**Kick-off: automatic magnet assembly machine**

Line integrators keep asking us for a machine that puts a magnet into a plastic toy part, lays a lid on it and fastens the lid with two screws. Today people do this at benches, and magnets get forgotten. Each integrator installs the machine at one toy maker's plant and leaves it to the staff there. Plan for 20 machines a year.

The work is fixed:
- Holder 26 x 16 x 8 mm, with a 10.3 mm square pocket in both faces. Each pocket is 3 mm deep with a 0.5 mm lead-in.
- Magnet 10 x 10 x 3 mm, delivered unmagnetised, seated flush.
- Flat lid 26 x 16 x 3 mm.
- Two 2.5 x 8 screws for plastics, 16 mm apart, with pan heads 4.4 x 1.8 mm, tightened to 0.4 N m.

What we need:
- 1,000 good pieces an hour with one attendant, who tips in loose parts no more than every 15 minutes. No filling opening may be higher than 1,200 mm.
- No piece may pass as good without its magnet or with a screw missing.
- Finished pieces drop at the front into the plant's totes, which are 300 mm high.
- Floor space 2,100 x 1,200 mm. Everything must come in through a door 900 mm wide and 2,000 mm high. Total mass at most 400 kg.
- Supply: 220 V from a 10 A socket, at most 1,200 W, and shop air at 0.6 MPa through a 12 mm hose.
- The emergency stop must cut power to the drives and shut off and vent the air supply. Nothing that hangs may drop, then or when the air fails.
- Plant staff must be able to change the worn tool that touches the work without realigning the machine.

## Design

**One nest or several**

A thousand pieces an hour gives me 3.6 s each. A dial with separate stations would reach that easily, but every nest on it has to be aligned to every tool. So I first add up the strokes for a single nest: clamp 0.10 s, holder pusher 0.20, lid blade in and out 0.67, head down and up 0.75, pusher back 0.20, ejector out and back 0.33. That makes 2.25 s. If a screw needs eight turns, 800 rpm drives it in 0.6 s, which leaves about 0.75 s for valves and settling. One nest is enough.

The holders queue as a row of four. The first gets its lid and screws, the second is checked for its magnet and the third receives one, so a single head stroke does both the pressing and the screwing.

**Loose parts, and shaking that must stay out of the nest**

Hand-filled magazines lose at once: 250 holders, a quarter of an hour's supply, make a stack 2 m high. I use vibrating bowls. Those 250 holders are 0.83 litre of solid, or about 1.7 litres loose. In a 350 mm bowl, whose floor rises 12 mm toward the middle, they lie about 26 mm deep beside the spiral, whose pitch is 34. In a 274 mm bowl they would lie about 41 mm deep against a pitch of 32 and bury the first turn. Holders therefore get a 350 mm bowl. Lids would fit the smaller one, but share the holders' size so that one drive and one bowl floor serve both. The magnets, a tenth of the holders' volume, get the 274 mm one.

Bowls on the main table would shake the nest and make a unit too wide to bring in. Each bowl stands on its own welded frame of 40 x 40 x 2 tube, and a straight vibrating track bridges the distance to the fixture. The tracks do hang from the table, but each has no more than about 3 kg in motion.

A bowl drive is an electromagnet pulling on a top plate that stands on three packs of leaf springs leaning 15°. The large drives have two 4 mm leaves in a pack. One leaf of equal stiffness would be 5 mm thick and carry a quarter more stress. Bending at ±0.5° gives about 200 MPa (3Etδ/L² with δ = 1.0 and L = 111 mm). With twist I count on 250, so the long edges are ground. The bases are sand-cast iron with 2° draft, 60 a year in two sizes: a heavy ring under a deck, machined only on its faces, spigot, notches and holes. The bowls are welded from stainless steel: spun floors, walls laser cut from sheet and rolled, and spirals of flat bar.

**The fixture**

The clamp closes first with 100 N (16 mm bore at 0.5 MPa) and becomes the datum. The pusher's 57 N cannot move it, and it meets the row 1.5 mm before its own stroke ends, so holders that are a little short still make a tight row.

The magnet falls down a 10.6 mm square well. It can lie 0.3 mm off centre and the holder 0.1 mm, 0.4 in all. The pocket accepts 0.65 (half its clearance plus the lead-in). Along the row, the size errors of two and a half holders take the place of that 0.1 mm, and together must stay within 0.35, or 0.14 each; the buyer has still to give the holders' tolerance. A sprung punch of 4 to 10 N seats the magnet. A flat inductive sensor with a range of 3 mm then looks down from 1 mm above it. In an empty holder the nearest metal below is the nest floor, 9 mm away.

Parts rub here all day, so nest and deck are 450 HB wear plate, and the slides are 16MnCr5, case-hardened and ground. The pusher's cylinder sits 58 mm to one side and 40 mm lower, which makes 57 N x 0.070 m = 4.0 N m. A ball carriage under the arm takes that, so the slide doesn't cock.

**Two screws 16 mm apart**

One spindle used twice adds 0.75 s of head travel and 0.6 s of driving: 4.2 s, too slow. One motor could drive both bits through a clutch each, but would need a gear case of its own, while geared motors can be bought. I take two motors. Their housings are 62 mm square and stand 78 mm apart, so each drives its bit through two universal joints and a link slanted 12.3°. The motors give 0.7 N m, and a slip clutch on each sets the 0.4. 

The head has two slides on one pair of rails. The nose goes down 20 mm, grips the lid by its ends and presses it. The bits then advance another 55 mm. A screw loose in the nose's 5.2 mm bore could stand 1.35 mm off centre, so two sprung jaws hold both shanks in 2.7 mm holes and let the heads push them open. Each link telescopes 10 mm against a spring, so each screw is pressed by its own 18 to 37 N. An unsprung tip would stop 2.8 mm below the top of a seated head, so the bit still presses when the screw is home.

The 20 mm cylinder gives 157 N down, against 32 N from the nose spring and 74 N from the bits. Upward it gives 132 N for 61 N of weight. At the bottom the absorbers take 0.12 J of motion plus 218 N x 6 mm, 1.4 J in all, and each is rated for 3. The 106 N of spring force acts 110 mm in front of the posts' middle. Two 25 x 50 aluminium posts then lean 0.03 mm at the beam (ML²/2EI, 5.8 N m each).

**Getting screws there**

A hopper that feeds by gravity needs its outlet well above the nose's inlets at 869 mm. With a hose falling 45° over the 240 mm from beside the portal, and the hopper's edge 156 mm above its outlet, that edge would stand at 1,265, above the filling limit. I put the hopper on the table and blow the screws across. A crank lifts a grooved blade through them 30 times a minute. The work needs 33 screws a minute, or 1.1 a lift, and the groove has room for nearly 30. A slide with two pockets shares them between two hoses, and a ring sensor on each hose counts them.

**Twenty a year**

Apart from the cast bases, nothing earns a pattern or a mould. Plates are laser cut and drilled in jigs, blocks are milled, the operator box's sides and the motor housings are sawn from extrusions, and the box's four corners are sintered from nylon powder. Cylinders, rails, motors, valves and electrics are bought. The table is 15 mm steel, about 63 kg. Twice that thickness would put the machine over 400 kg.

Leads and tubes drop through grommets in the table to a plate that enters by the rear door. Motor cables and screw hoses hang in loops to follow the head.

Assembly runs: cabinet, electrical plate, then the table fitted out with portal posts, fixture, screw feeder and tracks. Head, operator box, panels and bowls follow. The bit guide is set once to the nest with a gauge. The nose sits on it with two dowels whose holes are held to 0.02 mm, so a spare nose lands in the same place.

**Check against the brief**

- Rate: 2.25 s of strokes plus driving fits 3.6 s on paper; to be tested.
- Refill every 15 minutes: 250 holders lie 26 mm deep against a pitch of 34, and the other parts take less room; met by volume. Highest filling edge 1,043 mm of the 1,200 allowed: met.
- Missing magnet: sensed in the holder; the stop logic is to be tested.
- Missing screw: missed. Screws are counted in their hoses and not in the piece, so one that then jams in the nose goes unseen. There is no reject gate, so a fault that is sensed has to stop the machine. A sensor for each screw must check the piece before it is ejected; where they can see past the nose is to be worked out.
- Torque: within the clutch's 0.2 to 1.2 N m; to be tested. In a stripped thread the clutch never slips, and a loose lid could free a magnet for a child to swallow. So each motor driver reports when its load reaches the clutch's setting, and the controller stops the machine if that signal stays away; this too is to be tested.
- Tote: the chute's lower lip is at 355 mm, above the tote's 300; met.
- Floor space: about 1,890 x 1,025 mm of 2,100 x 1,200 without the tote and the guard; met as drawn. The guard must fit into the 210 and 175 mm left; whether the tote must too is to be asked of the buyer.
- Door: the cabinet unit is 807 mm deep, from the air gauge to the screw feeder's cylinder, and 1,752 high with its lamp, and the bowl units are narrower; met for 900 x 2,000 without the guard, which must pass too or come in as parts.
- Mass: estimated at 340 kg; to be weighed.
- Power: magnets 665 W plus at most 16 A at 24 V, 384 W, make about 1,050 W. That leaves 150 W for losses; met by calculation if the 16 A holds, which is to be measured with both screws driving.
- Air: the regulator takes the 0.6 MPa supply down to 0.5; met for pressure. Flow isn't shown: six jets with 2 mm bores share the 12 mm hose with the cylinders and the blown screws, and the draw of them all has to be added up.
- Emergency stop: one contact drops the contactor and one the dump valve, which cuts the drives' power and vents the supply; met by the circuit. Check valves hold the head, so air stays trapped in its cylinder. For repairs these valves have a hand release, and a sign below them on the head plate's back says to prop the head first. The screw feeder's blade is held only by the friction of its geared motor. Holding is to be tested for both; if the blade sinks, its motor needs a brake.
- Tool change: the dowels place a spare nose, whose magnet punch has to be set to height beforehand; to be tested.

Weak spots still open: the bowls' wipers, selectors and jets are worked out from part sizes and will need tuning by hand with real parts. At full output the bowls' outlets swing 2.0 to 2.8 mm sideways, more than the tracks' mouths can catch. The holder bowl has to run at about half swing, the lid bowl at three quarters and the magnet bowl at a third; whether they then feed fast enough is to be tested, and if they don't, the tracks' mouths must be widened. One controller input is left of 32, too few for the two motor drivers' signals, so these go to an input module with eight. Its other six have room for the screw sensors and for a report from the guard's door. The door's switch itself must open the safety relay, as the stop button does. Guarding is missed: the clamp, slides and head can crush fingers. A guard with an interlocked door must become part of the machine, within the 60 kg still free, and it must not run in a plant without one. How the guard lets the tracks, hoses and cables through, and leaves the screw hopper within reach, is to be worked out.

The model below has neither the screw sensors nor the guard yet, and both hold up its release.

design.py (build123d, millimetres) builds the pieces and their assembly, and ends with product, the parts list, where each made piece names the folder of its shop programs. Part 1 of 7:

FILE: design.py
"""Three-bowl assembly machine: puts a magnet into a holder, lays a lid on it and drives two screws."""

from collections import defaultdict, namedtuple
from functools import cache
from math import acos, asin, atan, cos, degrees, pi, radians, sin, sqrt, tan

from build123d import *


# ---- Materials and finishes
S235, DC01, DX51, C45, SPRING_STEEL = "mild steel S235", "steel DC01", "galvanised steel DX51D", "steel C45", "spring steel"
WEAR_STEEL, CASE_STEEL = "wear steel 450 HB", "case-hardening steel 16MnCr5"
INOX, ALU, ALU_SHEET, ALU_PROFILE = "stainless steel 304", "aluminium 6061-T6", "aluminium 5052-H32", "aluminium 6063-T6"
GREY, CREAM, GREEN, BLACK, BLUE = "#d0d3d0 paint", "#e4e0cc paint", "#0f7350 paint", "#1b1b1d paint", "#4a7fe0 paint"
PAN_GREY, NICKEL, SATIN, BLACKENED, ZINC = "#b4babd paint", "nickel", "aluminium", "blackened steel", "zinc steel"
WHITE_PLASTIC, GREY_PLASTIC, DARK_PLASTIC, RED_PLASTIC = "#e8e6e0 plastic", "#a9adb0 plastic", "#22252b plastic", "#d0202c plastic"

# ---- Threads: pitch, clearance hole, counterbore
PITCH = {3: 0.5, 4: 0.7, 5: 0.8, 6: 1, 8: 1.25, 10: 1.5, 12: 1.75}
CLEARANCE = {3: 3.4, 4: 4.5, 5: 5.5, 6: 6.6, 8: 9, 10: 11, 12: 13.5}
COUNTERBORE = {3: 6, 4: 8, 5: 10, 6: 11, 8: 15}
HEAD = {3: 5.5, 4: 7, 5: 8.5, 6: 10, 8: 13, 10: 16, 12: 18}  # ISO 4762
KEY = {3: 2.5, 4: 3, 5: 4, 6: 5, 8: 6, 10: 8, 12: 10}
NUT = {4: (7, 3.2), 6: (10, 5.2), 8: (13, 6.8), 10: (16, 8.4), 12: (18, 10.8)}  # ISO 4032: across flats, height
THIN_NUT = {6: 3, 8: 4}  # ISO 4035
RELIEF_D, RELIEF_IN = 4.4, 1.5  # where a cutter runs out into a pocket's corner
EDGE_BREAK = 0.3  # on the cut edges of sheets and plates that are too large to tumble

# ---- Frames
TUBE, TUBE_WALL, TUBE_R = 40, 2, 3
PLATE_T, RAIL_LIFT, FOOT_M, PAD_D = 12, 12, 12, 95
Frame = namedtuple("Frame", "x y width depth bottom top")
TABLE_Z, TABLE_T, TABLE_LIP, STAND_TOP_T = 730, 15, 10, 3
CABINET = Frame(0, 350, 780, 700, 68, TABLE_Z - TABLE_T)
PANEL_T, PANEL_GAP, LUG, LUG_T, TABLE_LUG_T = 2, 1.5, 30, 6, 10
OPENING_Z = (CABINET.bottom + RAIL_LIFT + TUBE, CABINET.top - TUBE)
PANEL_H, PANEL_Z = OPENING_Z[1] - OPENING_Z[0], sum(OPENING_Z) / 2
PULL, PULL_X, PULL_Z = (96, 36), 170, 190
TABLE_SCREWS = [(side * x, CABINET.y + y) for side in (-1, 1) for x, y in ((230, -290), (50, 290))]
GROMMET_D = 34
TABLE_WAYS = {"front left": (-105, 62), "front": (8, 62), "left": (-329, 326), "left rear": (-130, 302),
              "right": (315, 400), "post left": (-110, 520), "post right": (110, 520), "rear left": (-105, 600)}
TIE_REACH, TIE_DROP = 28, 13  # a tie under each grommet grips its bundle
TIE_SCREWS = [(x - TIE_REACH if x > 0 else x + TIE_REACH, y) for x, y in TABLE_WAYS.values()]
TABLE_EARTH, FLOOR_EARTH, PANEL_EARTH = (240, 560), (300, 580), (120, 150)
INLET_AT, GLAND_H, PLUG_AT, PLUG_Z = (250, 620), 25, (250, 790), 15  # the mains gland in the floor, and the plug

# ---- Front panel
WINDOW_X, WINDOW_Z = (-2, 85), (380, 497)
DIGITAL, DIGITAL_X, DIGITAL_Z = (76, 60, 86), (-286, -206, -126), 595
ANALOG, ANALOG_X, ANALOG_Z = (57, 50, 114), (-291, -233, -175), 384
DIGITAL_SCREWS, ANALOG_SCREWS = [(24, 49), (-24, -49)], [(14, 63), (-14, -63)]
DIGITAL_LEADS, ANALOG_LEADS = [(10, -131), (26, -131), (15, 62)], [(-14, -107), (1, -107)]
LEAD_HOLE, AIR_HOLE = 10, 22
REGULATOR_AT, REGULATOR_SCREWS, AIR_HOLE_X = (273, -45, 596), [(-17, 34), (17, 34)], 211
CHUTE, CHUTE_WALL, CHUTE_SLOPE, CHUTE_X, CHUTE_RUN, CHUTE_FLANGE_T = (50, 30), 1.5, 40, 48, 400, 5
CHUTE_SCREWS = [(x, y) for x in (-36, 36) for y in (-30, 30)]

# ---- Electrical plate
BOARD_Y, BOARD_T, BOARD_W, BOARD_FLANGE, BOARD_Z = 520, 2, 680, 20, (155, 590)  # it goes in by the rear door, 10 clear at each side
BOARD_BAR, BOARD_SCREWS_Z = (50, 6), (180, 565)
BOARD_BAR_X = (CABINET.width - BOARD_BAR[0]) / 2 - TUBE
DIN_Z, DIN_LENGTH, DIN_SCREWS, RAIL_CLAMP_W = (490, 280), 620, (-295, 0, 295), 8  # EN 60715 rail 35 x 7.5
VALVES, VALVE_PITCH, MANIFOLD_AT = 8, 19, (-130, 390)
MANIFOLD_SCREWS = [(x, z) for x in (-85, 85) for z in (-18, 18)]
EARTH_AT, MAINS_WAY = (280, 175), ((50, 190), (168, 208))

# ---- Work and fixture; the fixture's origin is the middle of the nest's floor
# The holder has a pocket in both faces and the lid is flat, so either may lie either way up. The magnets come unmagnetised, as they must in a bowl.
# A pocket is 10.3 square with a lead-in of 0.5. The screws are 2.5 x 8 for plastics, with a pan head of 4.4 x 1.8.
HOLDER, MAGNET, INSERT_T, SCREW_PITCH, SCREW_L = (26, 16, 8), 10, 3, 16, 8  # magnet and lid are equally thick
NEST_Y, NEST_Z = 350, 796
STROKE, CLAMP_STROKE, SEPARATOR_STROKE, OVERTRAVEL = 50, 10, 20, 1.5  # the pusher meets the row so long before its stroke ends
PUNCH_Y, CHECK_Y = -2 * HOLDER[1], -HOLDER[1]  # of the four holders in the row, the third gets its magnet and the second is checked for it
HOLDER_Y, MAGNET_Y, LID_Y = -96, PUNCH_Y - SEPARATOR_STROKE, 49.5  # where the tracks come in
NEST_UNDER, NEST_TOP, DECK_FLOOR, DECK_TOP, CAP_T = -20, 9, 10.5, 14.5, 3
NEST_FRONT, NEST_REAR, NEST_HALF, NEST_WING = -132, 125, 27, 72
WING_FRONT = {-1: HOLDER_Y - 22, 1: MAGNET_Y - 18}
JAW_W, JAW_REACH, JAW_PLAY, SLIDE_PLAY, WORK_PLAY = 34, 6, 0.1, 0.2, 0.4
STEP_DOWN, FLARE, LEAD_IN = 0.4, (12, 2.5), 1  # at each hand-over the parts drop, and enter a mouth that is so long and so much wider each side
FIXTURE_T, FIXTURE_X, FIXTURE_Y, FIXTURE_WING = 10, 80, (-257, 213), (196, 44)
FIXTURE_TOP = TABLE_Z + FIXTURE_T - NEST_Z
DROP_X, DROP_W = (28, 64), 24
POST_Y, POST_SCREW_X = (-118, 98), 14
FIXTURE_SCREWS = [(-66, -180), (24, -240), (70, -240), (-66, 185), (66, 185)]
FIXTURE_DOWELS, DECK_DOWELS = [(4, -220), (-66, 150)], [(-66, -30), (45, -28)]
FRONT_CAP_SCREWS = [(-20, -58), (-20, -28), (66, -28)]
REAR_CAP_SCREWS = [(-66, 24), (-22, 24), (22, 60)]
DECK_SCREWS = [(-20, -122), (-66, -72), (-22, 112), (22, 112)]
NEST_SENSOR_SCREWS = [(42, 17), (60, 17)]
DECK_CLAMP, DECK_CLAMP_AT, DECK_CLAMP_PITCH = (24, 66, 20), (-41, -55), 46
MOUTH_PLATE_X, MOUTH_PLATE_Z, MOUTH_PLATE_T, MOUTH_SCREWS = (46, 87), (-12, 12), 4, [(53, 4), (67, 4)]
AMPLIFIER, AMPLIFIER_AT, AMPLIFIER_RAIL, AMPLIFIER_SCREWS = (12, 70, 32), (117, 140), 28, (-7, 7)
HOLDER_EYE, MAGNET_EYE, LID_EYE, EYE_L, FIBRE_L, EYE_IN = (10, HOLDER_Y), (-2.5, MAGNET_Y), (10, LID_Y), 28, 14, 0.5
CHECK_X, CHECK_MID, CHECK_W, CHECK_H = (-4, 26), CHECK_Y - 1, 10, 6  # the magnet sensor lies between the magnet blade and the nose's leg
CHECK_SCREW, CHECK_END_ROOM, CHECK_GROOVE = (20, CHECK_MID), 2, (18, 8)  # the groove's length and width, for its lead
RAKE_SLOT, OIL_HOLES = ((-64, -15), 10), [(10, -120), (-45, 0)]
TAIL, ARM_T, ARM_FOOT, BRACKET, BRACKET_SCREW_X = 12, 8, (28, 5), (36, 12), 12
PUSHER_Y, REAR_TAIL, EJECTOR_X = (-197, -3.5 * HOLDER[1] - STROKE + OVERTRAVEL), 160, (-143, -18)
BLADE_X, BLADE_Y, BLADE_ARM_HEAD = (-11, (MAGNET + WORK_PLAY) / 2), (-138, MAGNET_Y + 9), (10, 42)
PUSHER_ROD, BLADE_ROD, LID_ROD, JAW_ROD, EJECTOR_ROD = (-58, -36), (48, -24), 26, -10, 4
PUSHER_RAIL, BLADE_RAIL, SLIDE_RAIL_L = (-28, -232), (48, -175), 100  # x and the front end
PUSHER_SCREWS, BLADE_SCREWS = [(-7, -3), (7, -3)], [(-3, 19), (-3, 25.5)]

# ---- Cylinders, ISO 6432; reach: from the shoulder to the face that the rod is screwed into
Port = namedtuple("Port", "d pitch depth tube")
PORT_M5, PORT_G8 = Port(5, 0.8, 4, 4), Port(9.7, 0.907, 5.5, 8)  # M5 and G1/8
Ram = namedtuple("Ram", "bore barrel cover length nose rod pitch reach thread port")
RAM_12 = Ram(12, 15, 24, 50, 16, 6, 1, 30, 8, PORT_M5)
RAM_16 = Ram(16, 17.4, 24, 56, 16, 6, 1, 30, 8, PORT_M5)
RAM_20 = Ram(20, 21.3, 27, 68, 22, 8, 1.25, 34, 10, PORT_G8)
COVER_L, PORT_IN, FLOAT_D, FLOAT_L, REED = 14, 7, 14, 18, (14, 11, 18)

# ---- Tracks; a track drive's origin lies on the table top, and it feeds along +x
TRACK_X, TRACK_SPAN, TRACK_W, TRACK_SEAT, GAP = 268, (-162, 195), 30, 55, 2.5
TRACK_WINDOW, TRACK_LEAN, TRACK_HALF, TRACK_MID = (156, 68), 12, 50, 5
TRACK_BASE_Z, TRACK_BASE_W, TRACK_POST_X, TRACK_BAR_Z = (-42, -18), 44, (-24, -12), (37, TRACK_SEAT)
TRACK_LEAF, TRACK_LEAF_Z, TRACK_LEAF_SCREW_Y, TRACK_CLAMP_T, TRACK_SHOULDER = (40, 0.8, 75), (-14, 44), 11, 4, (36, -7)
TRACK_PACK = {"holder": 2, "lid": 3, "magnet": 3}
TRACK_COIL_L, TRACK_COIL_Z, TRACK_GAP, TRACK_LEAD_X = 26, 15, 0.8, 4
TRACK_COVER_T, TRACK_COVER_SCREWS = 1.2, [(-18, 26), (-18, 5)]
TRACK_SCREWS_X, ARMATURE_SCREWS_X, TRACK_FOOT_X = (-40, 0), (19, 28), (-15, 35)
STRIP_T, STRIP_SCREWS_X, STRIP_SCREW_Y = 1.5, (-139, -61, 17, 95, 173), 11.5
# Two sensors on each track tell the controls that it is full or runs low. On the holder and magnet tracks they are set along a rail at the rear.
REAR = {"holder": 1, "magnet": -1}
SENSOR_X = {"holder": (-134, -18), "lid": (-120, 100), "magnet": (-124, -18)}
SENSOR, SENSOR_LENS, SENSOR_HOLES, SENSOR_Y = (30, 14, 16), 6, (12, 19), 2  # the holes are measured from the lens
ALONG_Z, ACROSS_Z = {"holder": 111, "magnet": 96}, 90
SENSOR_RAIL_D, SENSOR_RAIL_X, SENSOR_RAIL_Y, SENSOR_RAIL_Z = 10, (-143, 22), 34, 90
SENSOR_BLOCK_W, SENSOR_BLOCK_Y, SENSOR_BLOCK_Z = 16, (SENSOR_Y + SENSOR[1] / 2, SENSOR_RAIL_Y + 11), (81.5, 117)
RAIL_POST, RAIL_POST_TOP, RAIL_POSTS_X, RAIL_POST_SCREWS = (22, 28), 101, (-103, 10), [(-5.5, 61), (5.5, 61)]
UNDER_EYE = (12, 12)  # the lid track's sensors look up from counterbores
TRACK_JET_AT, TRACK_JET_LEGS, TRACK_JET_BEND, TRACK_JET_LEAN, TRACK_JET_ROLL = (76, 63), (58, 34), 90, 40, 30
STAY, STAY_AT, STAY_LEAN = (60, 20, 3), (-115, 65), 45
HANGER_X, HANGER_W, HANGER_T, JACK_L, JACK_IN = (-45, 65), 140, 10, 55, 8  # four jack studs set a track's height and level
JACKS = [(x, y) for x in (-30, 50) for y in (-58, 58)]
TRACKS = {"holder": Pos(-TRACK_X, NEST_Y + HOLDER_Y, TABLE_Z), "lid": Pos(-TRACK_X, NEST_Y + LID_Y, TABLE_Z),
          "magnet": Pos(TRACK_X, NEST_Y + MAGNET_Y, TABLE_Z) * Rot(0, 0, 180)}

# ---- Bowl drives
Drive = namedtuple("Drive", "size mount_d mount_h mount_r base_r shoulder deck hollow_r cover_r cover_top under plate_t plate_r "
                            "leaf_r leaf_w leaf_t leaves seat_h seat_x m bolt core foot stud gap notch")
Notch = namedtuple("Notch", "angle width depth reach")  # the first of those round the base's rim
LARGE = Drive("Large", 40, 35, 156, 176, 84, 94, 138, 164, 275, 273, 15, 160, 112, 50, 4, 2, 36, 15, 8, 12, (96, 50, 80), 42, 10, 1, Notch(10, 36, 14, 28))
SMALL = Drive("Small", 30, 25, 110, 126, 68, 80, 97, 118, 188, 183, 15, 115, 76, 36, 2, 3, 20, 11, 6, 8, (60, 32, 44), 28, 6, 0.8, Notch(30, 24, 10, 19))
# The leaves tune both sizes to about 60 Hz, a little less with parts in the bowl; the controllers follow. At full output they bear 250 MPa.
SPRING_LEAN, PACKS, DECK_T, COVER_T, BASE_DRAFT, CLAMP_T, SHIM_T, CLAMP_REACH = 15, (90, 210, 330), 22, 1.2, 2, 8, 0.5, 1.1
BOWL_SWING, TRACK_SWING = 0.5, 0.5  # degrees that a bowl turns and mm that a track slides either way, at the controllers' full output
DRIVE_TURN = {"holder": 250, "lid": 150, "magnet": 230}
MOUNTS, NOTCHES, NOTCH_R, COVER_SCREWS = (80, 170, 260, 350), 9, 11, (120, 300)
GLAND_ANGLE, GLAND_Z, GAUGE_ANGLE, GAUGE_W = 120, 45, 150, 14

# ---- Bowls; drawn feeding clockwise (hand 1) with the outlet leaving along +x, from the top plate up
Bowl = namedtuple("Bowl", "name drive hand r top pitch spiral_w guide_h fence_r ledge_w ledge_start ledge_end pan_r pan_z skirt outlet outlet_l cover_l part_w part_h")
SHEET, WELD_GAP, SEAM, CONE_H, HUB_D, FENCE_H, OUTLET_WALL, BOWL_H = 2, 0.1, 0.015, 12, 50, 10, 2, 180  # the seam is in degrees
RAMP, BOWL_SCREWS = (30, 12, 0.3), 6  # length, width and tip of the wedge that leads onto the spiral
GATE, WIPER_AT = 75, -150  # the bridge crosses the wall between 180 degrees and the gate, and runs on to the outer ledge
NARROW_ARC, INNER_ARC, STAYS_AT, STAY_H = (154, 180), (78, 150), (-5, -60, -115, -170), (12, 4)  # the bridge's neck and inner guide, the ledge's stays
PAN_TILT, PAN_HIGH, CHEEK_R, CHEEK_LAP = 2, -60, 150, 3
RETURN_ARC, RETURN_H, SCOOP_ARC, SCOOP_BACK, SCOOP_T = (180, 206), 19, (183, 227), 6, 8  # degrees from the pan's highest point
# The upper edges of the rolled sheets as (angle about the sheet's own axis, height), in the way that the parts go.
# Wall, guard and tooling wall run on from each other as one spiral; the cheek leads into the pan's wall as a second one.
Rims = namedtuple("Rims", "wall guard tooling cheek pan")
RIMS = {"holder": Rims([(GATE, 110), (0, 114), (-90, 130), (-180, 136)], [(180, 136), (104, 141)], [(104, 141), (23, 146)],
                       [(120, 130), (-5, 120)], [(0, 120), (-125, 106), (-170, 98), (-240, 70), (-310, 60)]),
        "lid": Rims([(GATE, 126), (0, 126), (-90, 132), (-180, 147)], [(180, 147), (110, 160), (67, 165)], [(67, 165), (1, 136)],
                    [(120, 118), (50, 118), (-5, 130)], [(0, 130), (-75, 115), (-150, 100), (-310, 100)]),
        "magnet": Rims([(GATE, 90), (-180, 104)], [(180, 104), (60, 96)], [(60, 96), (23, 92)],
                       [(120, 96), (-5, 96)], [(0, 96), (-150, 76), (-190, 71), (-285, 71)])}
HOOD, HOOD_T, HOOD_END, HOOD_SCREWS = (18, 15), 2.5, 12, (-22, 22)  # the cover on an outlet: reach and height; it stops short of the outlet's end
HOOD_PAD = (60, 10, 4)
SELECTORS_AT, SELECTOR_LINE, SELECTOR_FOOT, SELECTOR_H, SELECTOR_BLADE = (-42, -86, -150), [(-20, 0), (25, 0), (72, -36)], 40, 30, 22
JET_D, JET_WALL, JET_R, JET_LEGS, JET_BEND, JET_OVER = 3, 0.5, 8, (60, 33), 145, 5  # an air jet; its tip stands so far over the fence
JETS = {"holder": (-190, 0), "lid": (-105, -45), "magnet": (-90, 20)}  # where it stands, and how far it is turned with the parts' way
OUTLET_JET_AT, OUTLET_JET_LEGS, OUTLET_JET_BEND, OUTLET_JET_ROLL = -260, (40, 55), 30, 60
JET_TAB, JET_SCREW_DOWN = (14, 24), 7
SKIMMER_AT, SKIMMER, SKIMMER_T, SKIMMER_X, SKIMMER_IN, SKIMMER_SCREW = -110, (26, 16, 20), 4, (-6, 6), 9, 40  # the bracket's width, reach and leg
BOWL_X = {"holder": -755, "lid": -679, "magnet": 667}
STAND_Z = {"holder": 467, "lid": 420, "magnet": 550}
TRACK_END, DECK_OUTLET = TRACK_X - TRACK_SPAN[0] + GAP, NEST_Z + DECK_FLOOR + 2 * STEP_DOWN
HOLDER_BOWL = Bowl("holder", LARGE, 1, 175, 102, 34, 18, 8, 226, 20, 20, 78, 250, 17.5, 6, NEST_Z + 2 * STEP_DOWN, -BOWL_X["holder"] - TRACK_END, 150, *HOLDER[1:])
LID_BOWL = Bowl("lid", LARGE, -1, 175, 120, 34, 18, 8, 226, 20, 0, 108, 246, 35.5, 23, DECK_OUTLET, -BOWL_X["lid"] - TRACK_END, 70, HOLDER[1], INSERT_T)
MAGNET_BOWL = Bowl("magnet", SMALL, 1, 137, 82, 32, 16, 24, 173, 16, 20, 66, 204, 33, 5, DECK_OUTLET, BOWL_X["magnet"] - TRACK_END, 150, MAGNET, INSERT_T)
BOWLS = (HOLDER_BOWL, LID_BOWL, MAGNET_BOWL)
OUTLET_R = {"holder": 186 + WELD_GAP, "lid": 186 + WELD_GAP, "magnet": 188}  # the large bowls' outlets touch their walls; the small one's swings out to the pan's rim
BOWL_Y = {"holder": NEST_Y + HOLDER_Y - OUTLET_R["holder"], "lid": NEST_Y + LID_Y + OUTLET_R["lid"], "magnet": NEST_Y + MAGNET_Y + OUTLET_R["magnet"]}
STANDS = {"holder": Frame(BOWL_X["holder"], BOWL_Y["holder"], 420, 420, 84, STAND_Z["holder"] - STAND_TOP_T),
          "lid": Frame(-697, BOWL_Y["lid"], 420, 420, 62, STAND_Z["lid"] - STAND_TOP_T),
          "magnet": Frame(648, 478, 335, 335, 72, STAND_Z["magnet"] - STAND_TOP_T)}

# ---- Head; y from the plane of the bits
HEAD_PLATE, HEAD_Y, HEAD_Z, HEAD_SLOT = (130, 15), 55, (918, 1340), (24, 1190)
HEAD_SIGN, HEAD_SIGN_AT = (44, 1, 60), (-38, 1290)
RAIL_X, RAIL_L, RAIL_Z, RAIL_PITCH, RUNNER_W, RUNNER_H, RUNNER_HOLES = 29, 400, 938, 25, 27, 13, (20, 15)  # MGN12C
UPPER_RUNNERS, LOWER_RUNNERS, RUNNER_SINK = (1277, 1321), (996, 1039), 3.1
CARRIAGE_W, CARRIAGE_T, UPPER_Z, LOWER_Z = 90, 10, (1255, 1340), (978, 1061)
CARRIAGE_BACK = HEAD_Y - RUNNER_H
CARRIAGE_MID, CARRIAGE_SCREWS_X = CARRIAGE_BACK - CARRIAGE_T / 2, (-29, 0, 29)
HEAD_STROKE, NOSE_STROKE = 75, 20
MOTOR_PLATE, MOTOR_X, DRIVER, DRIVER_H, DRIVER_BORE, DRIVER_END_T, DRIVER_SCREW = (184, 16), 39, 62, 160, 50, 10, 24
MOTOR_D, MOTOR_L, MOTOR_PILOT, MOTOR_PCD = 42, 112, 25, 35
CLUTCH_Z, UPPER_JOINT_Z, LOWER_JOINT_Z, YOKE_D, YOKE_L, YOKE_SEAT, SHAFT_D = (1300, 1323), 1274, 1132, 11, 17, 8, 5
BIT_TIP, GUIDE_Z, GUIDE_W, GUIDE_Y, BRACKET_T = 881, (873, 994), 30, (-7, 10), 11
NOSE_TIP, NOSE_Y, NOSE_SLANT, NOSE_MEET, FEED_TUBE, FEED_SEAT = 831, (-16, 11), 28, 845, (7, 5, 26), 8
FEED_FIT, FEED_SOCKET, FEED_SLIT = 0.04, (9, 12), (2, 9)  # the feed tube's interference; the outside and depth of its socket for the 7 x 5 hose
LOWER_BUSH_Z, NOSE_DOWELS, CHEEK, CHEEK_FOOT, CHEEK_SCREWS_Z = 24, [(0, -12), (0, 6)], (10, 77), (14, 12), (1013, 1022)
NOSE_SCREWS, GUIDE_SCREWS, SPRING_Y, SPRING = [(-9.5, -12), (9.5, -12)], [(-10, 21), (10, 21)], 20, (11, 1.4)
STOP, STOP_Y, UPPER_STOP, LOWER_STOP = (18, 23, 12), 39, (55, 1231), (51, 925)
LUG_Z, RAM_Y, RAM_PLATE_T, RAM_PLATE_SCREWS = (1300, 1318), HEAD_Y + 7.5, 12, (-50, -25, 25, 50)
BEAM, BEAM_Z, POST, POST_X = (272, 15, 78), 1097, (25, 50), 123.5
BEAM_Y = HEAD_Y + HEAD_PLATE[1]
BEAM_SCREWS_Z, HANG_SINK, HANG_X, HANG_Z = (1107, 1165), 4, (-50, 50), (1112, 1160)
HANG_SCREWS = [(x, z) for x in HANG_X for z in HANG_Z]
POST_FOOT_Y, PORTAL_DOWEL_Z = (12, 38), BEAM_Z + BEAM[2] / 2
LINK_D, LINK_SLEEVE_L, LINK_BORE, LINK_IN, LINK_FLOAT, LINK_PIN = 9, 66, (6, 62), 20, 10, 2  # the shaft's reach into the sleeve, and its travel
# The nose's underside, from its tip. Two legs take the lid by its ends, and press it before the nose reaches its stop.
LID_PRESS, LID_GRIP, LEG_LEAD, LEG_X, LEG_W, NOSE_UNDER = 0.3, 1.6, 0.8, (7, 15.5), 22, 3.1
LID_SHOULDER = NEST_Z + HOLDER[2] + INSERT_T - LID_PRESS - (NOSE_TIP - NOSE_STROKE)
LIP, LIP_Z, LIP_BORE, LIP_CONE, LIP_ARM_W, LIP_WEB = (22.5, 3.7), (-2.3, 2.7), 2.7, 5.5, 8, 3.3  # the nose jaws
LIP_OPEN, LIP_ROOM = 10, 15  # degrees that each jaw opens, and the pocket that they swing in; a 4.4 head passes from 6 degrees on, and 6.4 at the stops
LIP_PIVOT, LIP_SPRING_Z, LIP_TOP, LIP_ROOT, LIP_BACK = (7, 17), 25, 28.5, 2.6, (10.5, 10)
PUNCH_Z, PUNCH_PIN, PUNCH_L, PUNCH_HOLDER_Z, PUNCH_SCREW_X, PUNCH_FLANGE_T = -8.3, (4, 5), 27, (7, 17), 10.5, 5
RING_X, RING_Y, RING_Z, RING_ARM_Z, RING_ARM_SCREWS = (-157, -120), 30, 1015, (968, 992), (974, 986)

# ---- Screw feeder
FEEDER_AT, FEEDER, FEEDER_BASE_T, CASE_T, CASE_STEP, CASE_LAP = (-249, 565), (193, 215, 313), 10, 1.5, 147, 14
FEEDER_SCREWS, FEEDER_LEAD, FEEDER_HOLE = [(x, y) for x in (-75, 75) for y in (-85, 85)], (65, 55), 16
CASE_SCREWS_Y, SWITCH_AT, SWITCH_SCREW_X = (-25, -85), (-60, 120), 22
LIFT_X, LIFT_Z, LIFT_T, LIFT_PLAY, LIFT_SLOPE, THROW, CRANK_Z, CRANK_PIN = (-70, 42), (15, 166), 8, 0.3, 30, 35, 110, 8
CRANK_X, CRANK_Y, MOUNT_Y = sum(LIFT_X) / 2, (9, 19), (22, 30)
SCREW_GROOVE, VALLEY_Z, HOPPER_SLOPE, WORKS_TOP = (2.8, 9), LIFT_Z[1] + 1.5, 25, FEEDER[2] - 5
RAIL_X0, RAIL_END, RAIL_TOP, HEAD_ROOM = LIFT_X[1] + LIFT_PLAY, 136, LIFT_Z[1] + 2 * THROW - 0.6, 2.4
KEEPER, KEEPER_X, KEEPER_Z = (24, 4, 135), (LIFT_X[0] - 10, LIFT_X[1] + 10), (38, 148)
UPRIGHT_SCREWS_X, SPLICE_X, SPLICE_Z, SPLICE_T = (-90, -78, 56, 86), (58, 82), (196, 243), 3
HANDLE_PITCH, HANDLE_PLATE, HANDLE_PLATE_SCREWS = 90, (135, 70, 1.5), [(x, y) for x in (-58, 58) for y in (-27, 27)]
# The separator slopes with the rail; its origin is the end of the rail's top.
SHUTTLE_W, SHUTTLE_X, SHUTTLE_Z, SHUTTLE_Y, SEPARATOR_X, SEPARATOR_HALF = 12, 6.1, -SCREW_L - 0.2, (-12, 50), (-6, 20), 28
POCKET_X, OUTLET_X, SEPARATOR_SCREWS_Z, SEPARATOR_CAP_SCREWS = 2.2, 2.6, (-22, -14), [(16, -10), (16, 10)]

# ---- Operator box
POLE_AT, POLE_D, POLE_WALL, POLE_FLANGE, POLE_SCREW, POLE_WAY = (331, 630), 48, 3, (110, 10), 29, 30
BOX_Z, BOX, BOX_DEPTH, BOX_CORNER, BOX_WEB, BOX_LIP, FASCIA_T = 1281, 292, 140, 38, (2, 6), 9, 3
NECK_H, NECK_SOCKET, NECK_SCREW, NECK_FLANGE, NECK_BULGE, NECK_WAY, NECK_BORE = 73, 40, 32, (62, 10), 32, 36, POLE_D + 0.4
NECK_OUTSIDE = [(31, -NECK_H), (43, 13 - NECK_H), (43, -36), (46, -36), (NECK_FLANGE[0], -NECK_FLANGE[1])]
FASCIA_INSET, FASCIA_SCREW, BACK_SCREW, SIDE_SCREWS = 15, 26, 11, (-70, 70)
SCREEN, SCREEN_CUT, SCREEN_Z, BUTTON_X, BUTTON_Z = (204, 145), (192, 138), 162, (-68, 0, 68), 54
GRIP_X, GRIP_Y, GRIP_Z, GRIP_BLOCK, GRIP_D, GRIP_THREAD = 184, -45, 80, 24, 16, 15

X, Y, Z = Vector(1, 0, 0), Vector(0, 1, 0), Vector(0, 0, 1)
CUT = Mode.SUBTRACT
SIDES = (-1, 1)
LOW = (Align.CENTER, Align.CENTER, Align.MIN)


# ======================================================================== Features

Bore = namedtuple("Bore", "kind d at way depth through pitch sink cone")
PIECES, BORES, pending = {}, {}, []


def span(size):
    """A pair as it is; a single size about zero."""
    return tuple(sorted(size)) if isinstance(size, tuple) else (-size / 2, size / 2)


def about(middle, size):
    return middle - size / 2, middle + size / 2


def polar(r, angle):
    return r * cos(radians(angle)), r * sin(radians(angle))


def level(points, z):
    return [(x, y, z) for x, y in points]


def upright(points, y):
    return [(x, y, z) for x, z in points]


def block(x, y, z, r=0, along=Axis.Z, mode=Mode.ADD):
    """A block between sizes, its edges along one axis rounded."""
    (x0, x1), (y0, y1), (z0, z1) = span(x), span(y), span(z)
    solid = Solid.make_box(x1 - x0, y1 - y0, z1 - z0, Plane((x0, y0, z0)))
    add(solid.fillet(r, solid.edges().filter_by(along)) if r else solid, mode=mode)


def boss(d, at, way, length, mode=Mode.ADD):
    add(Solid.make_cylinder(d / 2, length, Plane(at, z_dir=way)), mode=mode)


def relieved(x, y, z):
    """A pocket for a part with square corners."""
    (x0, x1), (y0, y1), (z0, z1) = span(x), span(y), span(z)
    block(x, y, z, mode=CUT)
    for u in (x0 + RELIEF_IN, x1 - RELIEF_IN):
        for v in (y0 + RELIEF_IN, y1 - RELIEF_IN):
            boss(RELIEF_D, (u, v, z0), Z, z1 - z0, mode=CUT)


def hexagon(flats, z):
    with BuildSketch(Plane.XY.offset(z[0])) as outline:
        RegularPolygon(flats / 2, 6, major_radius=False)
    extrude(outline.sketch, amount=z[1] - z[0])


def break_edges(builder):
    """Round the two faces of a flat sheet."""
    chamfer([edge for face in builder.faces().sort_by(SortBy.AREA)[-2:] for edge in face.outer_wire().edges()], EDGE_BREAK)


def turned(*points, mode=Mode.ADD):
    """A profile of (radius, z) revolved about z."""
    with BuildSketch(Plane.XZ, mode=Mode.PRIVATE) as profile:
        Polygon(*points, align=None)
    revolve(profile.sketch, Axis.Z, mode=mode)


def bore(kind, d, spots, way, depth, through, pitch=0, sink=None, cone=0, point=0.18):
    """Holes that enter at the spots. A blind one ends in the drill's point, a blind thread in its core hole."""
    core, end = (d - pitch, depth + 2 * pitch) if pitch and not through else (d, depth)
    mouth = [(sink[0] / 2, 0), (sink[0] / 2, sink[1]), (d / 2, sink[1])] if sink else [(cone / 2, 0), (d / 2, (cone - d) / 2)] if cone else [(d / 2, 0)]
    floor = [(core / 2, depth), (core / 2, end)] if core < d else []
    profile = [(0, 0), *mouth, (d / 2, depth), *floor, (0, end + (0 if through else point * core))]
    tool = Solid.revolve(Face(Wire.make_polygon([(r, 0, z) for r, z in profile])), 360, Axis.Z)
    add([Plane(spot, z_dir=way).location * tool for spot in spots], mode=CUT)
    pending.extend(Bore(kind, d, Vector(spot), Vector(way), depth, through, pitch, sink, cone) for spot in spots)


def drill(d, spots, way, depth, through=True, sink=None):
    bore("drill", d, spots, way, depth, through, sink=sink)


def ream(d, spots, way, depth, through=True):
    bore("ream", d, spots, way, depth, through)


def tap(m, spots, way, depth, through=False, pitch=None):
    bore("tap", m, spots, way, depth, through, pitch or PITCH[m])


def clear(m, spots, way, depth, sunk=0, countersunk=False):
    """Clearance holes for screws, plain, counterbored or countersunk."""
    bore("drill", CLEARANCE[m], spots, way, depth, True, sink=(COUNTERBORE[m], sunk) if sunk else None, cone=2.24 * m + 0.2 if countersunk else 0)


def stud(m, at, way, length, pitch=None):
    boss(m, at, way, length)
    pending.append(Bore("stud", m, Vector(at), Vector(way), length, False, pitch or PITCH[m], None, 0))


def listed(builder, name, entry):
    BORES[name] = pending[:]
    pending.clear()
    threads = [{"male": b.kind == "stud", "d": b.d, "pitch": b.pitch, "from": b.at + b.way * (b.sink[1] if b.sink else 0), "to": b.at + b.way * b.depth} for b in BORES[name] if b.pitch]
    PIECES[name] = {**entry, **({"threads": threads} if threads else {})}
    part = builder.part
    part.label = name
    return part


def made(builder, name, material, finish, **words):
    return listed(builder, name, {"folder": name.lower().replace(" ", "_"), "material": material, "finish": finish, **words})


def bought(builder, name, sold_as, finish, material, grams):
    return listed(builder, name, {"bought": sold_as, "finish": finish, "material": material, "grams": grams})


def standard(builder, name, sold_as, finish=ZINC):
    return listed(builder, name, {"bought": sold_as, "finish": finish})


# ======================================================================== Standard parts

@cache
def cap_screw(m, length):
    with BuildPart() as p:
        turned((0, -length), (m / 2, -length), (m / 2, 0), (HEAD[m] / 2, 0), (HEAD[m] / 2, m), (0, m))
        with BuildSketch(Plane.XY.offset(m)):
            RegularPolygon(KEY[m] / 2, 6, major_radius=False)
        extrude(amount=-0.55 * m, mode=CUT)
    return standard(p, f"Cap screw M{m}x{length}", f"ISO4762 M{m}x{length}", BLACKENED)


@cache
def button_screw(m, length):
    with BuildPart() as p:
        turned((0, -length), (m / 2, -length), (m / 2, 0), (0.95 * m, 0), (0.8 * m, 0.3 * m), (0.4 * m, 0.55 * m), (0, 0.55 * m))
        with BuildSketch(Plane.XY.offset(0.55 * m)):
            RegularPolygon(0.31 * m, 6, major_radius=False)
        extrude(amount=-0.35 * m, mode=CUT)
    return standard(p, f"Button screw M{m}x{length}", f"ISO7380 M{m}x{length}")


@cache
def hex_bolt(m, length):
    with BuildPart() as p:
        hexagon(NUT[m][0], (0, round(0.66 * m)))
        boss(m, (0, 0, 0), -Z, length)
    return standard(p, f"Hex bolt M{m}x{length}", f"ISO4017 M{m}x{length}", BLACKENED)


@cache
def flat_screw(m, length):
    with BuildPart() as p:
        turned((0, -length), (m / 2, -length), (m / 2, -0.62 * m), (1.12 * m, 0), (0, 0))
        with BuildSketch():
            RegularPolygon(0.31 * m, 6, major_radius=False)
        extrude(amount=-0.44 * m, mode=CUT)
    return standard(p, f"Countersunk screw M{m}x{length}", f"ISO10642 M{m}x{length}", BLACKENED)


@cache
def set_screw(m, length):
    with BuildPart() as p:
        turned((0, -length), (0.38 * m, -length), (m / 2, 0.12 * m - length), (m / 2, 0), (0, 0))
        with BuildSketch():
            RegularPolygon(m / 4, 6, major_radius=False)
        extrude(amount=-0.39 * m, mode=CUT)
    return standard(p, f"Set screw M{m}x{length}", f"ISO4026 M{m}x{length}", BLACKENED)


@cache
def tapping_screw(d, length):
    with BuildPart() as p:
        turned((0, -length), (d / 2, d / 2 - length), (d / 2, 0), (0.96 * d, 0), (0.96 * d, 0.45 * d), (0.5 * d, 0.8 * d), (0, 0.8 * d))
    return standard(p, f"Tapping screw {d}x{length}", f"TAPPING {d}x{length}")


@cache
def threaded_rod(m, length):
    with BuildPart() as p:
        boss(m, (0, 0, 0), -Z, length)
    return standard(p, f"Threaded rod M{m}x{length}", f"ROD M{m}x{length}")


@cache
def dowel(d, length):
    with BuildPart() as p:
        turned((0, 0), (0.4 * d, 0), (d / 2, 0.1 * d), (d / 2, length - 0.1 * d), (0.4 * d, length), (0, length))
    return standard(p, f"Dowel {d}x{length}", f"ISO2338 {d}x{length}", "steel")


@cache
def nut(m):
    with BuildPart() as p:
        hexagon(NUT[m][0], (0, NUT[m][1]))
        Hole(m / 2)
    return standard(p, f"Nut M{m}", f"ISO4032 M{m}")


@cache
def rod_nut(m):
    with BuildPart() as p:
        hexagon(NUT[m][0], (0, THIN_NUT[m]))
        Hole(m / 2)
    return standard(p, f"Thin nut M{m}", f"ISO4035 M{m}")


@cache
def make_bowl_washer():
    with BuildPart() as p:
        turned((6.5, 0), (12, 0), (12, 2.5), (6.5, 2.5))
    return standard(p, "Bowl washer", "ISO7089 M12")


@cache
def make_cable_gland():
    m, flats, length = 16, 19, GLAND_H
    with BuildPart() as p:
        hexagon(flats, (0, 3.5))
        turned((0, -8), (m / 2, -8), (m / 2, 3.5), (0.47 * m, 3.5), (0.47 * m, 5.5), (0.56 * flats, 5.5), (0.56 * flats, length - 5), (0.4 * flats, length), (0, length))
        Hole(m / 2 - 2.5)
    return standard(p, "Cable gland", f"GLAND M{m}", DARK_PLASTIC)


@cache
def make_mains_plug():
    """Lies on the floor with its pins toward +y."""
    with BuildPart() as p:
        block(34, (0, 26), (0, 30), r=9, along=Axis.Y)
        boss(13, (0, 0, PLUG_Z), -Y, 22)
        for x, z in ((-8, 11), (8, 11), (0, 21)):
            block(about(x, 1.5), (26, 44), about(z, 6.4))
    return bought(p, "Mains plug", "mains plug with earth, 220 V 10 A", DARK_PLASTIC, "PVC", 45)


@cache
def make_gland_nut():
    with BuildPart() as p:
        hexagon(22, (0, 5))
        tap(16, [(0, 0, 0)], Z, 5, through=True, pitch=1.5)
    return bought(p, "Gland nut", "gland locknut M16 x 1.5", DARK_PLASTIC, "PA6", 2)


def grommet(hole, wall, lip, name, grams):
    with BuildPart() as p:
        r = hole / 2
        turned((r - 1.5, -1.5), (r + lip, -1.5), (r + lip, 0), (r, 0), (r, wall), (r + lip, wall), (r + lip - 0.5, wall + 2), (r - 1.5, wall + 2))
    return bought(p, name, f"rubber grommet for a hole of {hole} in a wall of {wall}", "black rubber", "rubber", grams)


@cache
def make_table_grommet():
    return grommet(GROMMET_D, TABLE_T, 2, "Table grommet", 5)


@cache
def make_panel_grommet():
    return grommet(LEAD_HOLE, PANEL_T, 1, "Panel grommet", 0.4)


@cache
def make_hanger_grommet():
    return grommet(LEAD_HOLE, HANGER_T, 1, "Hanger grommet", 0.8)


@cache
def make_hose_grommet():
    return grommet(AIR_HOLE, PANEL_T, 1.5, "Hose grommet", 1)


@cache
def make_feeder_grommet():
    return grommet(FEEDER_HOLE, FEEDER_BASE_T, 1.5, "Feeder grommet", 1.5)


def cord_grip(wall, name):
    """Its barb lies behind the wall at z = 0, its flange in front."""
    r = LEAD_HOLE / 2
    with BuildPart() as p:
        turned((3.05, -3), (r - 0.4, -3), (r + 0.5, 0), (r - 0.05, 0), (r - 0.05, wall), (r + 1, wall), (r + 1, wall + 2), (3.05, wall + 2))
    return bought(p, name, f"snap-in cord grip for 6 mm cable, hole {LEAD_HOLE}, wall {wall:g}", DARK_PLASTIC, "PA6", 0.5)


@cache
def make_panel_cord_grip():
    return cord_grip(PANEL_T, "Panel cord grip")


@cache
def make_cover_cord_grip():
    return cord_grip(COVER_T + 0.2, "Cover cord grip")


@cache
def make_cable_tie():
    """Hangs under the table round a grommet's bundle, with its foot toward +x."""
    r = GROMMET_D / 2 - 1.5
    with BuildPart() as p:  # drawn as a ring; it is pulled tight on the leads
        turned((r, -TIE_DROP), (r + 1.2, -TIE_DROP), (r + 1.2, 5 - TIE_DROP), (r, 5 - TIE_DROP))
        block((r + 0.5, TIE_REACH - 5), 8, (-TIE_DROP, 5 - TIE_DROP))
        block((TIE_REACH - 8, TIE_REACH - 5), 8, (-TIE_DROP, 0))
        block((TIE_REACH - 8, TIE_REACH + 6), 10, (-2, 0), r=2)
        clear(4, [(TIE_REACH, 0, 0)], -Z, 2)
    return bought(p, "Cable tie", "cable clamp: releasable tie on a screw mount, M4", DARK_PLASTIC, "PA6", 2)


@cache
def make_foot_pad():
    with BuildPart() as p:
        turned((0, 0), (PAD_D / 2, 0), (PAD_D / 2, 6), (PAD_D / 2 - 4, 9), (16, 24), (7, 25), (7, 12), (0, 12))
        drill(10, level([(-34, 0), (34, 0)], 25), -Z, 25, sink=(17, 18))
    return bought(p, "Foot pad", "levelling foot M12 x 100, pad 95", "#2b2c30 plastic", "PA6-GF30", 95)


@cache
def make_foot_stem():
    with BuildPart() as p:
        boss(14, (0, 0, 12), Z, 16)
        hexagon(17, (28, 38))
        stud(FOOT_M, (0, 0, 38), Z, 80)
    return bought(p, "Foot stem", "levelling foot M12 x 100, pad 95", ZINC, "steel", 105)


# ======================================================================== Air cylinders; the rod leaves along +z from the shoulder

def ram_name(ram, stroke):
    return f"pneumatic cylinder ISO 6432, bore {ram.bore}, stroke {stroke}, magnetic piston"


def ram_ports(ram, stroke):
    return [(0, ram.cover / 2, -PORT_IN), (0, ram.cover / 2, PORT_IN - ram.length - stroke)]


def ram_body(ram, stroke, name):
    length = ram.length + stroke
    with BuildPart() as p:
        boss(ram.barrel, (0, 0, 0), -Z, length)
        block(ram.cover, ram.cover, (-COVER_L, 0), r=4)
        block(ram.cover, ram.cover, (-length, COVER_L - length), r=4)
        stud(ram.nose, (0, 0, 0), Z, ram.nose, pitch=1.5)
        boss(ram.bore, (0, 0, -COVER_L), -Z, length - 2 * COVER_L, mode=CUT)
        boss(ram.rod + 0.1, (0, 0, ram.nose), -Z, ram.nose + COVER_L, mode=CUT)
        tap(ram.port.d, ram_ports(ram, stroke), -Y, ram.port.depth, pitch=ram.port.pitch)
    return bought(p, name, ram_name(ram, stroke), "stainless steel", "aluminium", round(ram.bore ** 2 * length / 450))


def ram_rod(ram, stroke, name):
    back = COVER_L - ram.length - stroke
    with BuildPart() as p:
        boss(ram.bore - 0.1, (0, 0, back), Z, ram.length - 2 * COVER_L)
        boss(ram.rod, (0, 0, back), Z, ram.reach - ram.thread - back)
        stud(ram.rod, (0, 0, ram.reach - ram.thread), Z, 2 * ram.thread, pitch=ram.pitch)
    return bought(p, name, ram_name(ram, stroke), "chrome", "steel", round(ram.rod ** 2 * (ram.reach - back) / 130))


@cache
def make_clamp_cylinder():
    return ram_body(RAM_16, CLAMP_STROKE, "Clamp cylinder")


@cache
def make_clamp_rod():
    return ram_rod(RAM_16, CLAMP_STROKE, "Clamp rod")


@cache
def make_feed_cylinder():
    return ram_body(RAM_12, STROKE, "Feed cylinder")


@cache
def make_feed_rod():
    return ram_rod(RAM_12, STROKE, "Feed rod")


@cache
def make_separator_cylinder():
    return ram_body(RAM_12, SEPARATOR_STROKE, "Separator cylinder")


@cache
def make_separator_rod():
    return ram_rod(RAM_12, SEPARATOR_STROKE, "Separator rod")


@cache
def make_head_cylinder():
    return ram_body(RAM_20, HEAD_STROKE, "Head cylinder")


@cache
def make_head_rod():
    return ram_rod(RAM_20, HEAD_STROKE, "Head rod")


@cache
def make_floating_joint():
    """Between a rod and its slide, so that the cylinder only pushes and pulls."""
    with BuildPart() as p:  # its ball and socket are drawn as one piece
        hexagon(11, (0, 4))
        turned((0, 4), (FLOAT_D / 2, 4), (FLOAT_D / 2, 13), (5, 14.5), (0, 14.5))
        hexagon(10, (14.5, FLOAT_L))
        stud(6, (0, 0, FLOAT_L), Z, 8)
        tap(6, [(0, 0, 0)], Z, 10)
    return bought(p, "Floating joint", "floating joint M6, floats 0.5 and 5 degrees", ZINC, "steel", 18)


def throttle_mouth(port):
    return Vector(13 + port.tube, 0, 6.5 + port.tube / 2)


def throttle(port, name, sold_as, finish, height):
    """Screws in along -z; the tube leaves along +x."""
    mouth = throttle_mouth(port)
    with BuildPart() as p:
        stud(port.d, (0, 0, 0), -Z, port.depth - 0.5, pitch=port.pitch)
        hexagon(port.d + 3, (0, 3))
        boss(port.tube + 5.5, (0, 0, 3), Z, port.tube + 7)
        boss(port.tube + 5, mouth, -X, mouth.X)
        boss(port.tube + 2, (0, 0, 3), Z, height - 3)
        boss(port.tube, mouth, -X, 8, mode=CUT)
    return bought(p, name, sold_as, finish, "PBT-GF30", 2 * port.tube - 3)


@cache
def make_throttle():
    return throttle(PORT_M5, "Throttle", "exhaust throttle elbow M5, tube 4", WHITE_PLASTIC, 25)


@cache
def make_blast_throttle():
    return throttle(PORT_M5, "Blast throttle", "supply throttle elbow M5, tube 4", WHITE_PLASTIC, 25)


@cache
def make_check_throttle():
    return throttle(PORT_G8, "Check throttle", "throttle elbow with pilot check valve and hand release, G1/8, tube 8", DARK_PLASTIC, 32)


def reed_switch(ram, name):
    """A band round the barrel, with the switch on its +x side."""
    r = ram.barrel / 2
    with BuildPart() as p:
        boss(ram.barrel + 1, (0, 0, -3), Z, 6)
        block((r - 0.5, r + REED[0]), *REED[1:], r=2)
        Hole(r)
        block((-r - 1, 0), ram.barrel - 1, 8, mode=CUT)
    return bought(p, name, f"reed switch 24 V with spring clip for bore {ram.bore}", "#e6d21e plastic", "PA6", 4)


@cache
def make_reed_switch_12():
    return reed_switch(RAM_12, "Reed switch 12")


@cache
def make_reed_switch_16():
    return reed_switch(RAM_16, "Reed switch 16")


@cache
def make_reed_switch_20():
    return reed_switch(RAM_20, "Reed switch 20")


# ======================================================================== Cabinet and stands

def square_tube(length):
    with BuildSketch() as section:
        RectangleRounded(TUBE, TUBE, TUBE_R)
        RectangleRounded(TUBE - 2 * TUBE_WALL, TUBE - 2 * TUBE_WALL, TUBE_R - TUBE_WALL, mode=CUT)
    extrude(section.sketch, amount=length)


def frame_tube(length, name):
    with BuildPart() as p:
        square_tube(length)
    return made(p, name, S235, GREY)


def leg_length(frame):
    return frame.top - frame.bottom - PLATE_T


@cache
def make_cabinet_leg():
    return frame_tube(leg_length(CABINET), "Cabinet leg")


@cache
def make_cabinet_rail():
    return frame_tube(CABINET.width - 2 * TUBE, "Cabinet rail")


@cache
def make_cabinet_side_rail():
    return frame_tube(CABINET.depth - 2 * TUBE, "Cabinet side rail")

@cache
def make_plate_bar():
    """Stands between an upper and a lower side rail, and carries the electrical plate."""
    w, t = BOARD_BAR
    with BuildPart() as p:
        block(w, (-t, 0), PANEL_H + 2 * (TUBE - TUBE_R))
        tap(6, [(0, 0, z - PANEL_Z) for z in BOARD_SCREWS_Z], -Y, t, through=True)
    return made(p, "Plate bar", S235, GREY)


@cache
def make_holder_stand_leg():
    return frame_tube(leg_length(STANDS["holder"]), "Holder stand leg")


@cache
def make_lid_stand_leg():
    return frame_tube(leg_length(STANDS["lid"]), "Lid stand leg")


@cache
def make_magnet_stand_leg():
    return frame_tube(leg_length(STANDS["magnet"]), "Magnet stand leg")


@cache
def make_large_stand_rail():
    return frame_tube(STANDS["holder"].width - 2 * TUBE, "Large stand rail")


@cache
def make_small_stand_rail():
    return frame_tube(STANDS["magnet"].width - 2 * TUBE, "Small stand rail")


def mount_spots(drive, x=0, y=0, turn=0):
    return [(x + u, y + v) for u, v in (polar(drive.mount_r, turn + a) for a in MOUNTS)]


def stand_top(bowl, name):
    stand = STANDS[bowl.name]
    with BuildPart() as p:
        block(stand.width, stand.depth, (0, STAND_TOP_T), r=TUBE_R)
        break_edges(p)
        clear(8, level(mount_spots(bowl.drive, BOWL_X[bowl.name] - stand.x, BOWL_Y[bowl.name] - stand.y, DRIVE_TURN[bowl.name]), 0), Z, STAND_TOP_T)
    return made(p, name, S235, GREY)


@cache
def make_large_stand_top():
    return stand_top(HOLDER_BOWL, "Large stand top")


@cache
def make_lid_stand_top():
    return stand_top(LID_BOWL, "Lid stand top")


@cache
def make_small_stand_top():
    return stand_top(MAGNET_BOWL, "Small stand top")


def weld_plate(size, thickness, m, name):
    with BuildPart() as p:
        block(size, size, (0, thickness), r=TUBE_R)
        tap(m, [(0, 0, thickness)], -Z, thickness, through=True)
    return made(p, name, S235, GREY)


@cache
def make_foot_plate():
    return weld_plate(TUBE, PLATE_T, FOOT_M, "Foot plate")


@cache
def make_table_lug():
    return weld_plate(TUBE, TABLE_LUG_T, 8, "Table lug")


@cache
def make_panel_lug():
    return weld_plate(LUG, LUG_T, 5, "Panel lug")


@cache
def make_earth_boss():
    return weld_plate(20, LUG_T, 4, "Earth boss")


@cache
def make_cabinet_floor():
    """Laps 10 under the lower rails."""
    inner = (CABINET.width - 2 * TUBE, CABINET.depth - 2 * TUBE)
    with BuildPart() as p:
        with BuildSketch():
            Rectangle(inner[0] + 20, inner[1] - 10)
            Rectangle(inner[0] - 10, inner[1] + 20)
        extrude(amount=CASE_T)
        break_edges(p)
        drill(16.2, [(INLET_AT[0], INLET_AT[1] - CABINET.y, 0)], Z, CASE_T)
    return made(p, "Cabinet floor", DC01, GREY)


def panel_screws(opening):
    return [(i * (opening - LUG) / 2, k * (PANEL_H - LUG) / 2) for i in SIDES for k in SIDES]


def panel(builder, opening):
    """A sheet that fills an opening of the frame, its face at y = 0."""
    block(opening - 2 * PANEL_GAP, (0, PANEL_T), PANEL_H - 2 * PANEL_GAP, r=1.5, along=Axis.Y)
    break_edges(builder)
    clear(5, upright(panel_screws(opening), 0), Y, PANEL_T)


def on_panel(xs, z, offsets):
    return [(x + u, z + v) for x in xs for u, v in offsets]


CONTROLLER_SCREWS = on_panel(DIGITAL_X, DIGITAL_Z, DIGITAL_SCREWS) + on_panel(ANALOG_X, ANALOG_Z, ANALOG_SCREWS)
MAINS_LEADS = on_panel(DIGITAL_X, DIGITAL_Z, DIGITAL_LEADS[:2]) + on_panel(ANALOG_X, ANALOG_Z, ANALOG_LEADS)
RUN_LEADS = on_panel(DIGITAL_X, DIGITAL_Z, DIGITAL_LEADS[2:])
BRACKET_SCREWS = on_panel(REGULATOR_AT[:1], REGULATOR_AT[2], REGULATOR_SCREWS)


@cache
def make_front_panel():
    with BuildPart() as p:
        panel(p, CABINET.width - 2 * TUBE)
        block(WINDOW_X, (0, PANEL_T), tuple(z - PANEL_Z for z in WINDOW_Z), r=1, along=Axis.Y, mode=CUT)
        clear(4, [(x, 0, z - PANEL_Z) for x, z in CONTROLLER_SCREWS + BRACKET_SCREWS], Y, PANEL_T)
        drill(LEAD_HOLE, [(x, 0, z - PANEL_Z) for x, z in MAINS_LEADS + RUN_LEADS], Y, PANEL_T)
        drill(AIR_HOLE, [(AIR_HOLE_X, 0, REGULATOR_AT[2] - PANEL_Z)], Y, PANEL_T)
    return made(p, "Front panel", DC01, GREY)


def door(opening, name):
    """A lift-out door with two flush pulls."""
    with BuildPart() as p:
        panel(p, opening)
        for side in SIDES:
            block(about(side * PULL_X, PULL[0]), (0, PANEL_T), about(PULL_Z, PULL[1]), r=1, along=Axis.Y, mode=CUT)
    return made(p, name, DC01, GREY)


@cache
def make_side_door():
    return door(CABINET.depth - 2 * TUBE, "Side door")


@cache
def make_rear_door():
    return door(CABINET.width - 2 * TUBE, "Rear door")


@cache
def make_door_pull():
    w, h = PULL[0] - 0.2, PULL[1] - 0.2
    with BuildPart() as p:
        block(w + 10, (-2, 0), h + 10, r=4, along=Axis.Y)
        block(w, (0, 18), h, r=2, along=Axis.Y)
        with BuildSketch(Plane.YZ):  # a barb on each long wall
            Polygon((PANEL_T, -h / 2 - 0.6), (PANEL_T + 4, -h / 2), (PANEL_T + 4, h / 2), (PANEL_T, h / 2 + 0.6), align=None)
        extrude(amount=10, both=True)
        block(w - 3, (-2, 16.5), h - 3, r=1, along=Axis.Y, mode=CUT)
    return bought(p, "Door pull", "snap-in flush pull 96 x 36", DARK_PLASTIC, "ABS", 18)


def on_fixture(points):
    return [(x, NEST_Y + y) for x, y in points]


def on_tracks(points):
    return [tuple((place * Pos(x, y)).position)[:2] for place in TRACKS.values() for x, y in points]


POST_SCREWS = [(side * POST_X, NEST_Y + BEAM_Y + BEAM[1] + y) for side in SIDES for y in POST_FOOT_Y]
POST_DOWELS = [(side * POST_X, NEST_Y + BEAM_Y + BEAM[1] + POST[1] / 2) for side in SIDES]
AMPLIFIER_SPOTS = [(AMPLIFIER_AT[0] + x, AMPLIFIER_AT[1]) for x in AMPLIFIER_SCREWS]
POLE_SCREWS = [(POLE_AT[0] + i * POLE_SCREW, POLE_AT[1] + k * POLE_SCREW) for i in SIDES for k in SIDES]


@cache
def make_table_plate():
    def top(points):
        return [(x, y - CABINET.y, TABLE_T) for x, y in points]

    def feeder(points):
        return [(FEEDER_AT[0] + x, FEEDER_AT[1] + y) for x, y in points]

    with BuildPart() as p:
        with BuildSketch():
            RectangleRounded(CABINET.width + 2 * TABLE_LIP, CABINET.depth + 2 * TABLE_LIP, 2)
            with Locations(*[(x, y - CABINET.y) for x, y in on_tracks([(0, 0)])]):
                RectangleRounded(*TRACK_WINDOW, 8, mode=CUT)
            with Locations((CHUTE_X, NEST_Y - CABINET.y)):
                RectangleRounded(44, 32, 8, mode=CUT)
        extrude(amount=TABLE_T)
        break_edges(p)
        drill(GROMMET_D, top(TABLE_WAYS.values()), -Z, TABLE_T)
        drill(POLE_WAY, top([POLE_AT]), -Z, TABLE_T)
        drill(FEEDER_HOLE + 6, top(feeder([FEEDER_LEAD])), -Z, TABLE_T)
        clear(8, top(TABLE_SCREWS), -Z, TABLE_T, countersunk=True)
        clear(8, top(POST_SCREWS), -Z, TABLE_T)
        tap(8, top(POLE_SCREWS), -Z, TABLE_T, through=True)
        tap(4, top(AMPLIFIER_SPOTS), -Z, 8)
        tap(6, top(on_fixture(FIXTURE_SCREWS)), -Z, TABLE_T, through=True)
        tap(8, [(x, y - CABINET.y, 0) for x, y in on_tracks(JACKS)], Z, JACK_IN + 2)
        clear(6, top(feeder(FEEDER_SCREWS)), -Z, TABLE_T)
        tap(5, top(on_fixture([(CHUTE_X + x, y) for x, y in CHUTE_SCREWS])), -Z, TABLE_T, through=True)
        ream(6, top(on_fixture(FIXTURE_DOWELS) + POST_DOWELS), -Z, 11, through=False)
        tap(4, [(x, y - CABINET.y, 0) for x, y in TIE_SCREWS + [TABLE_EARTH]], Z, 8)
    return made(p, "Table plate", S235, "chrome")


CHUTE_L = CHUTE_RUN / cos(radians(CHUTE_SLOPE))


@cache
def make_chute():
    """A tube along z, mitred level at the top and upright at its mouth."""
    w, h = CHUTE
    top, mouth = h / 2 / tan(radians(CHUTE_SLOPE)), h / 2 * tan(radians(CHUTE_SLOPE))
    with BuildPart() as p:
        with BuildSketch(Plane.XZ):
            Polygon((-h / 2, -top), (h / 2, top), (h / 2, CHUTE_L - mouth), (-h / 2, CHUTE_L + mouth), align=None)
        extrude(amount=w / 2, both=True)
        block(h, w, (-h, CHUTE_L + h), r=2 * CHUTE_WALL, mode=Mode.INTERSECT)
        block(h - 2 * CHUTE_WALL, w - 2 * CHUTE_WALL, (-h, CHUTE_L + h), r=CHUTE_WALL, mode=CUT)
    return made(p, "Chute", INOX, "stainless steel")


@cache
def make_chute_flange():
    with BuildPart() as p:
        block(90, 80, (0, CHUTE_FLANGE_T), r=5)
        block(CHUTE[0] - 4, 40, (0, CHUTE_FLANGE_T), r=2, mode=CUT)
        clear(5, level(CHUTE_SCREWS, 0), Z, CHUTE_FLANGE_T)
    return made(p, "Chute flange", INOX, "stainless steel")


# ---- Units on the front panel; the controllers' backs are at y = 0

DIGITAL_NAME = "digital bowl feeder controller 220 V 3 A, 40 to 400 Hz, with fuse"
ANALOG_NAME = "track feeder controller 220 V 1.5 A with knob, switch and fuse"
REGULATOR_NAME = "filter-regulator G1/4, 0 to 9 bar, with gauge and bracket"


@cache
def make_digital_case():
    w, d, h = DIGITAL
    with BuildPart() as p:
        block(w, (-d, 0), h, r=2, along=Axis.Y)
        block(w, (-2, 0), h + 24, r=2, along=Axis.Y)
        for k in range(4):  # cooling slots
            block(about(4 + 8 * k, 3), (-48, -24), (h / 2 - 2, h / 2), mode=CUT)
        clear(4, upright(DIGITAL_SCREWS, -2), Y, 2)
    return bought(p, "Digital case", DIGITAL_NAME, "#d9922b paint", "aluminium", 380)


@cache
def make_digital_keypad():
    with BuildPart() as p:
        block(62, (-1.5, 0), 64, r=2, along=Axis.Y)
        block((-2, 27), (-1.5, 0), (8, 22), mode=CUT)
        for x, z in ((17, -6), (17, -20), (-20, -20), (-4, -20)):
            block(about(x, 11), (-2.5, 0), about(z, 9), r=1.5, along=Axis.Y)
    return bought(p, "Digital keypad", DIGITAL_NAME, "#cfd3d8 plastic", "PC", 8)
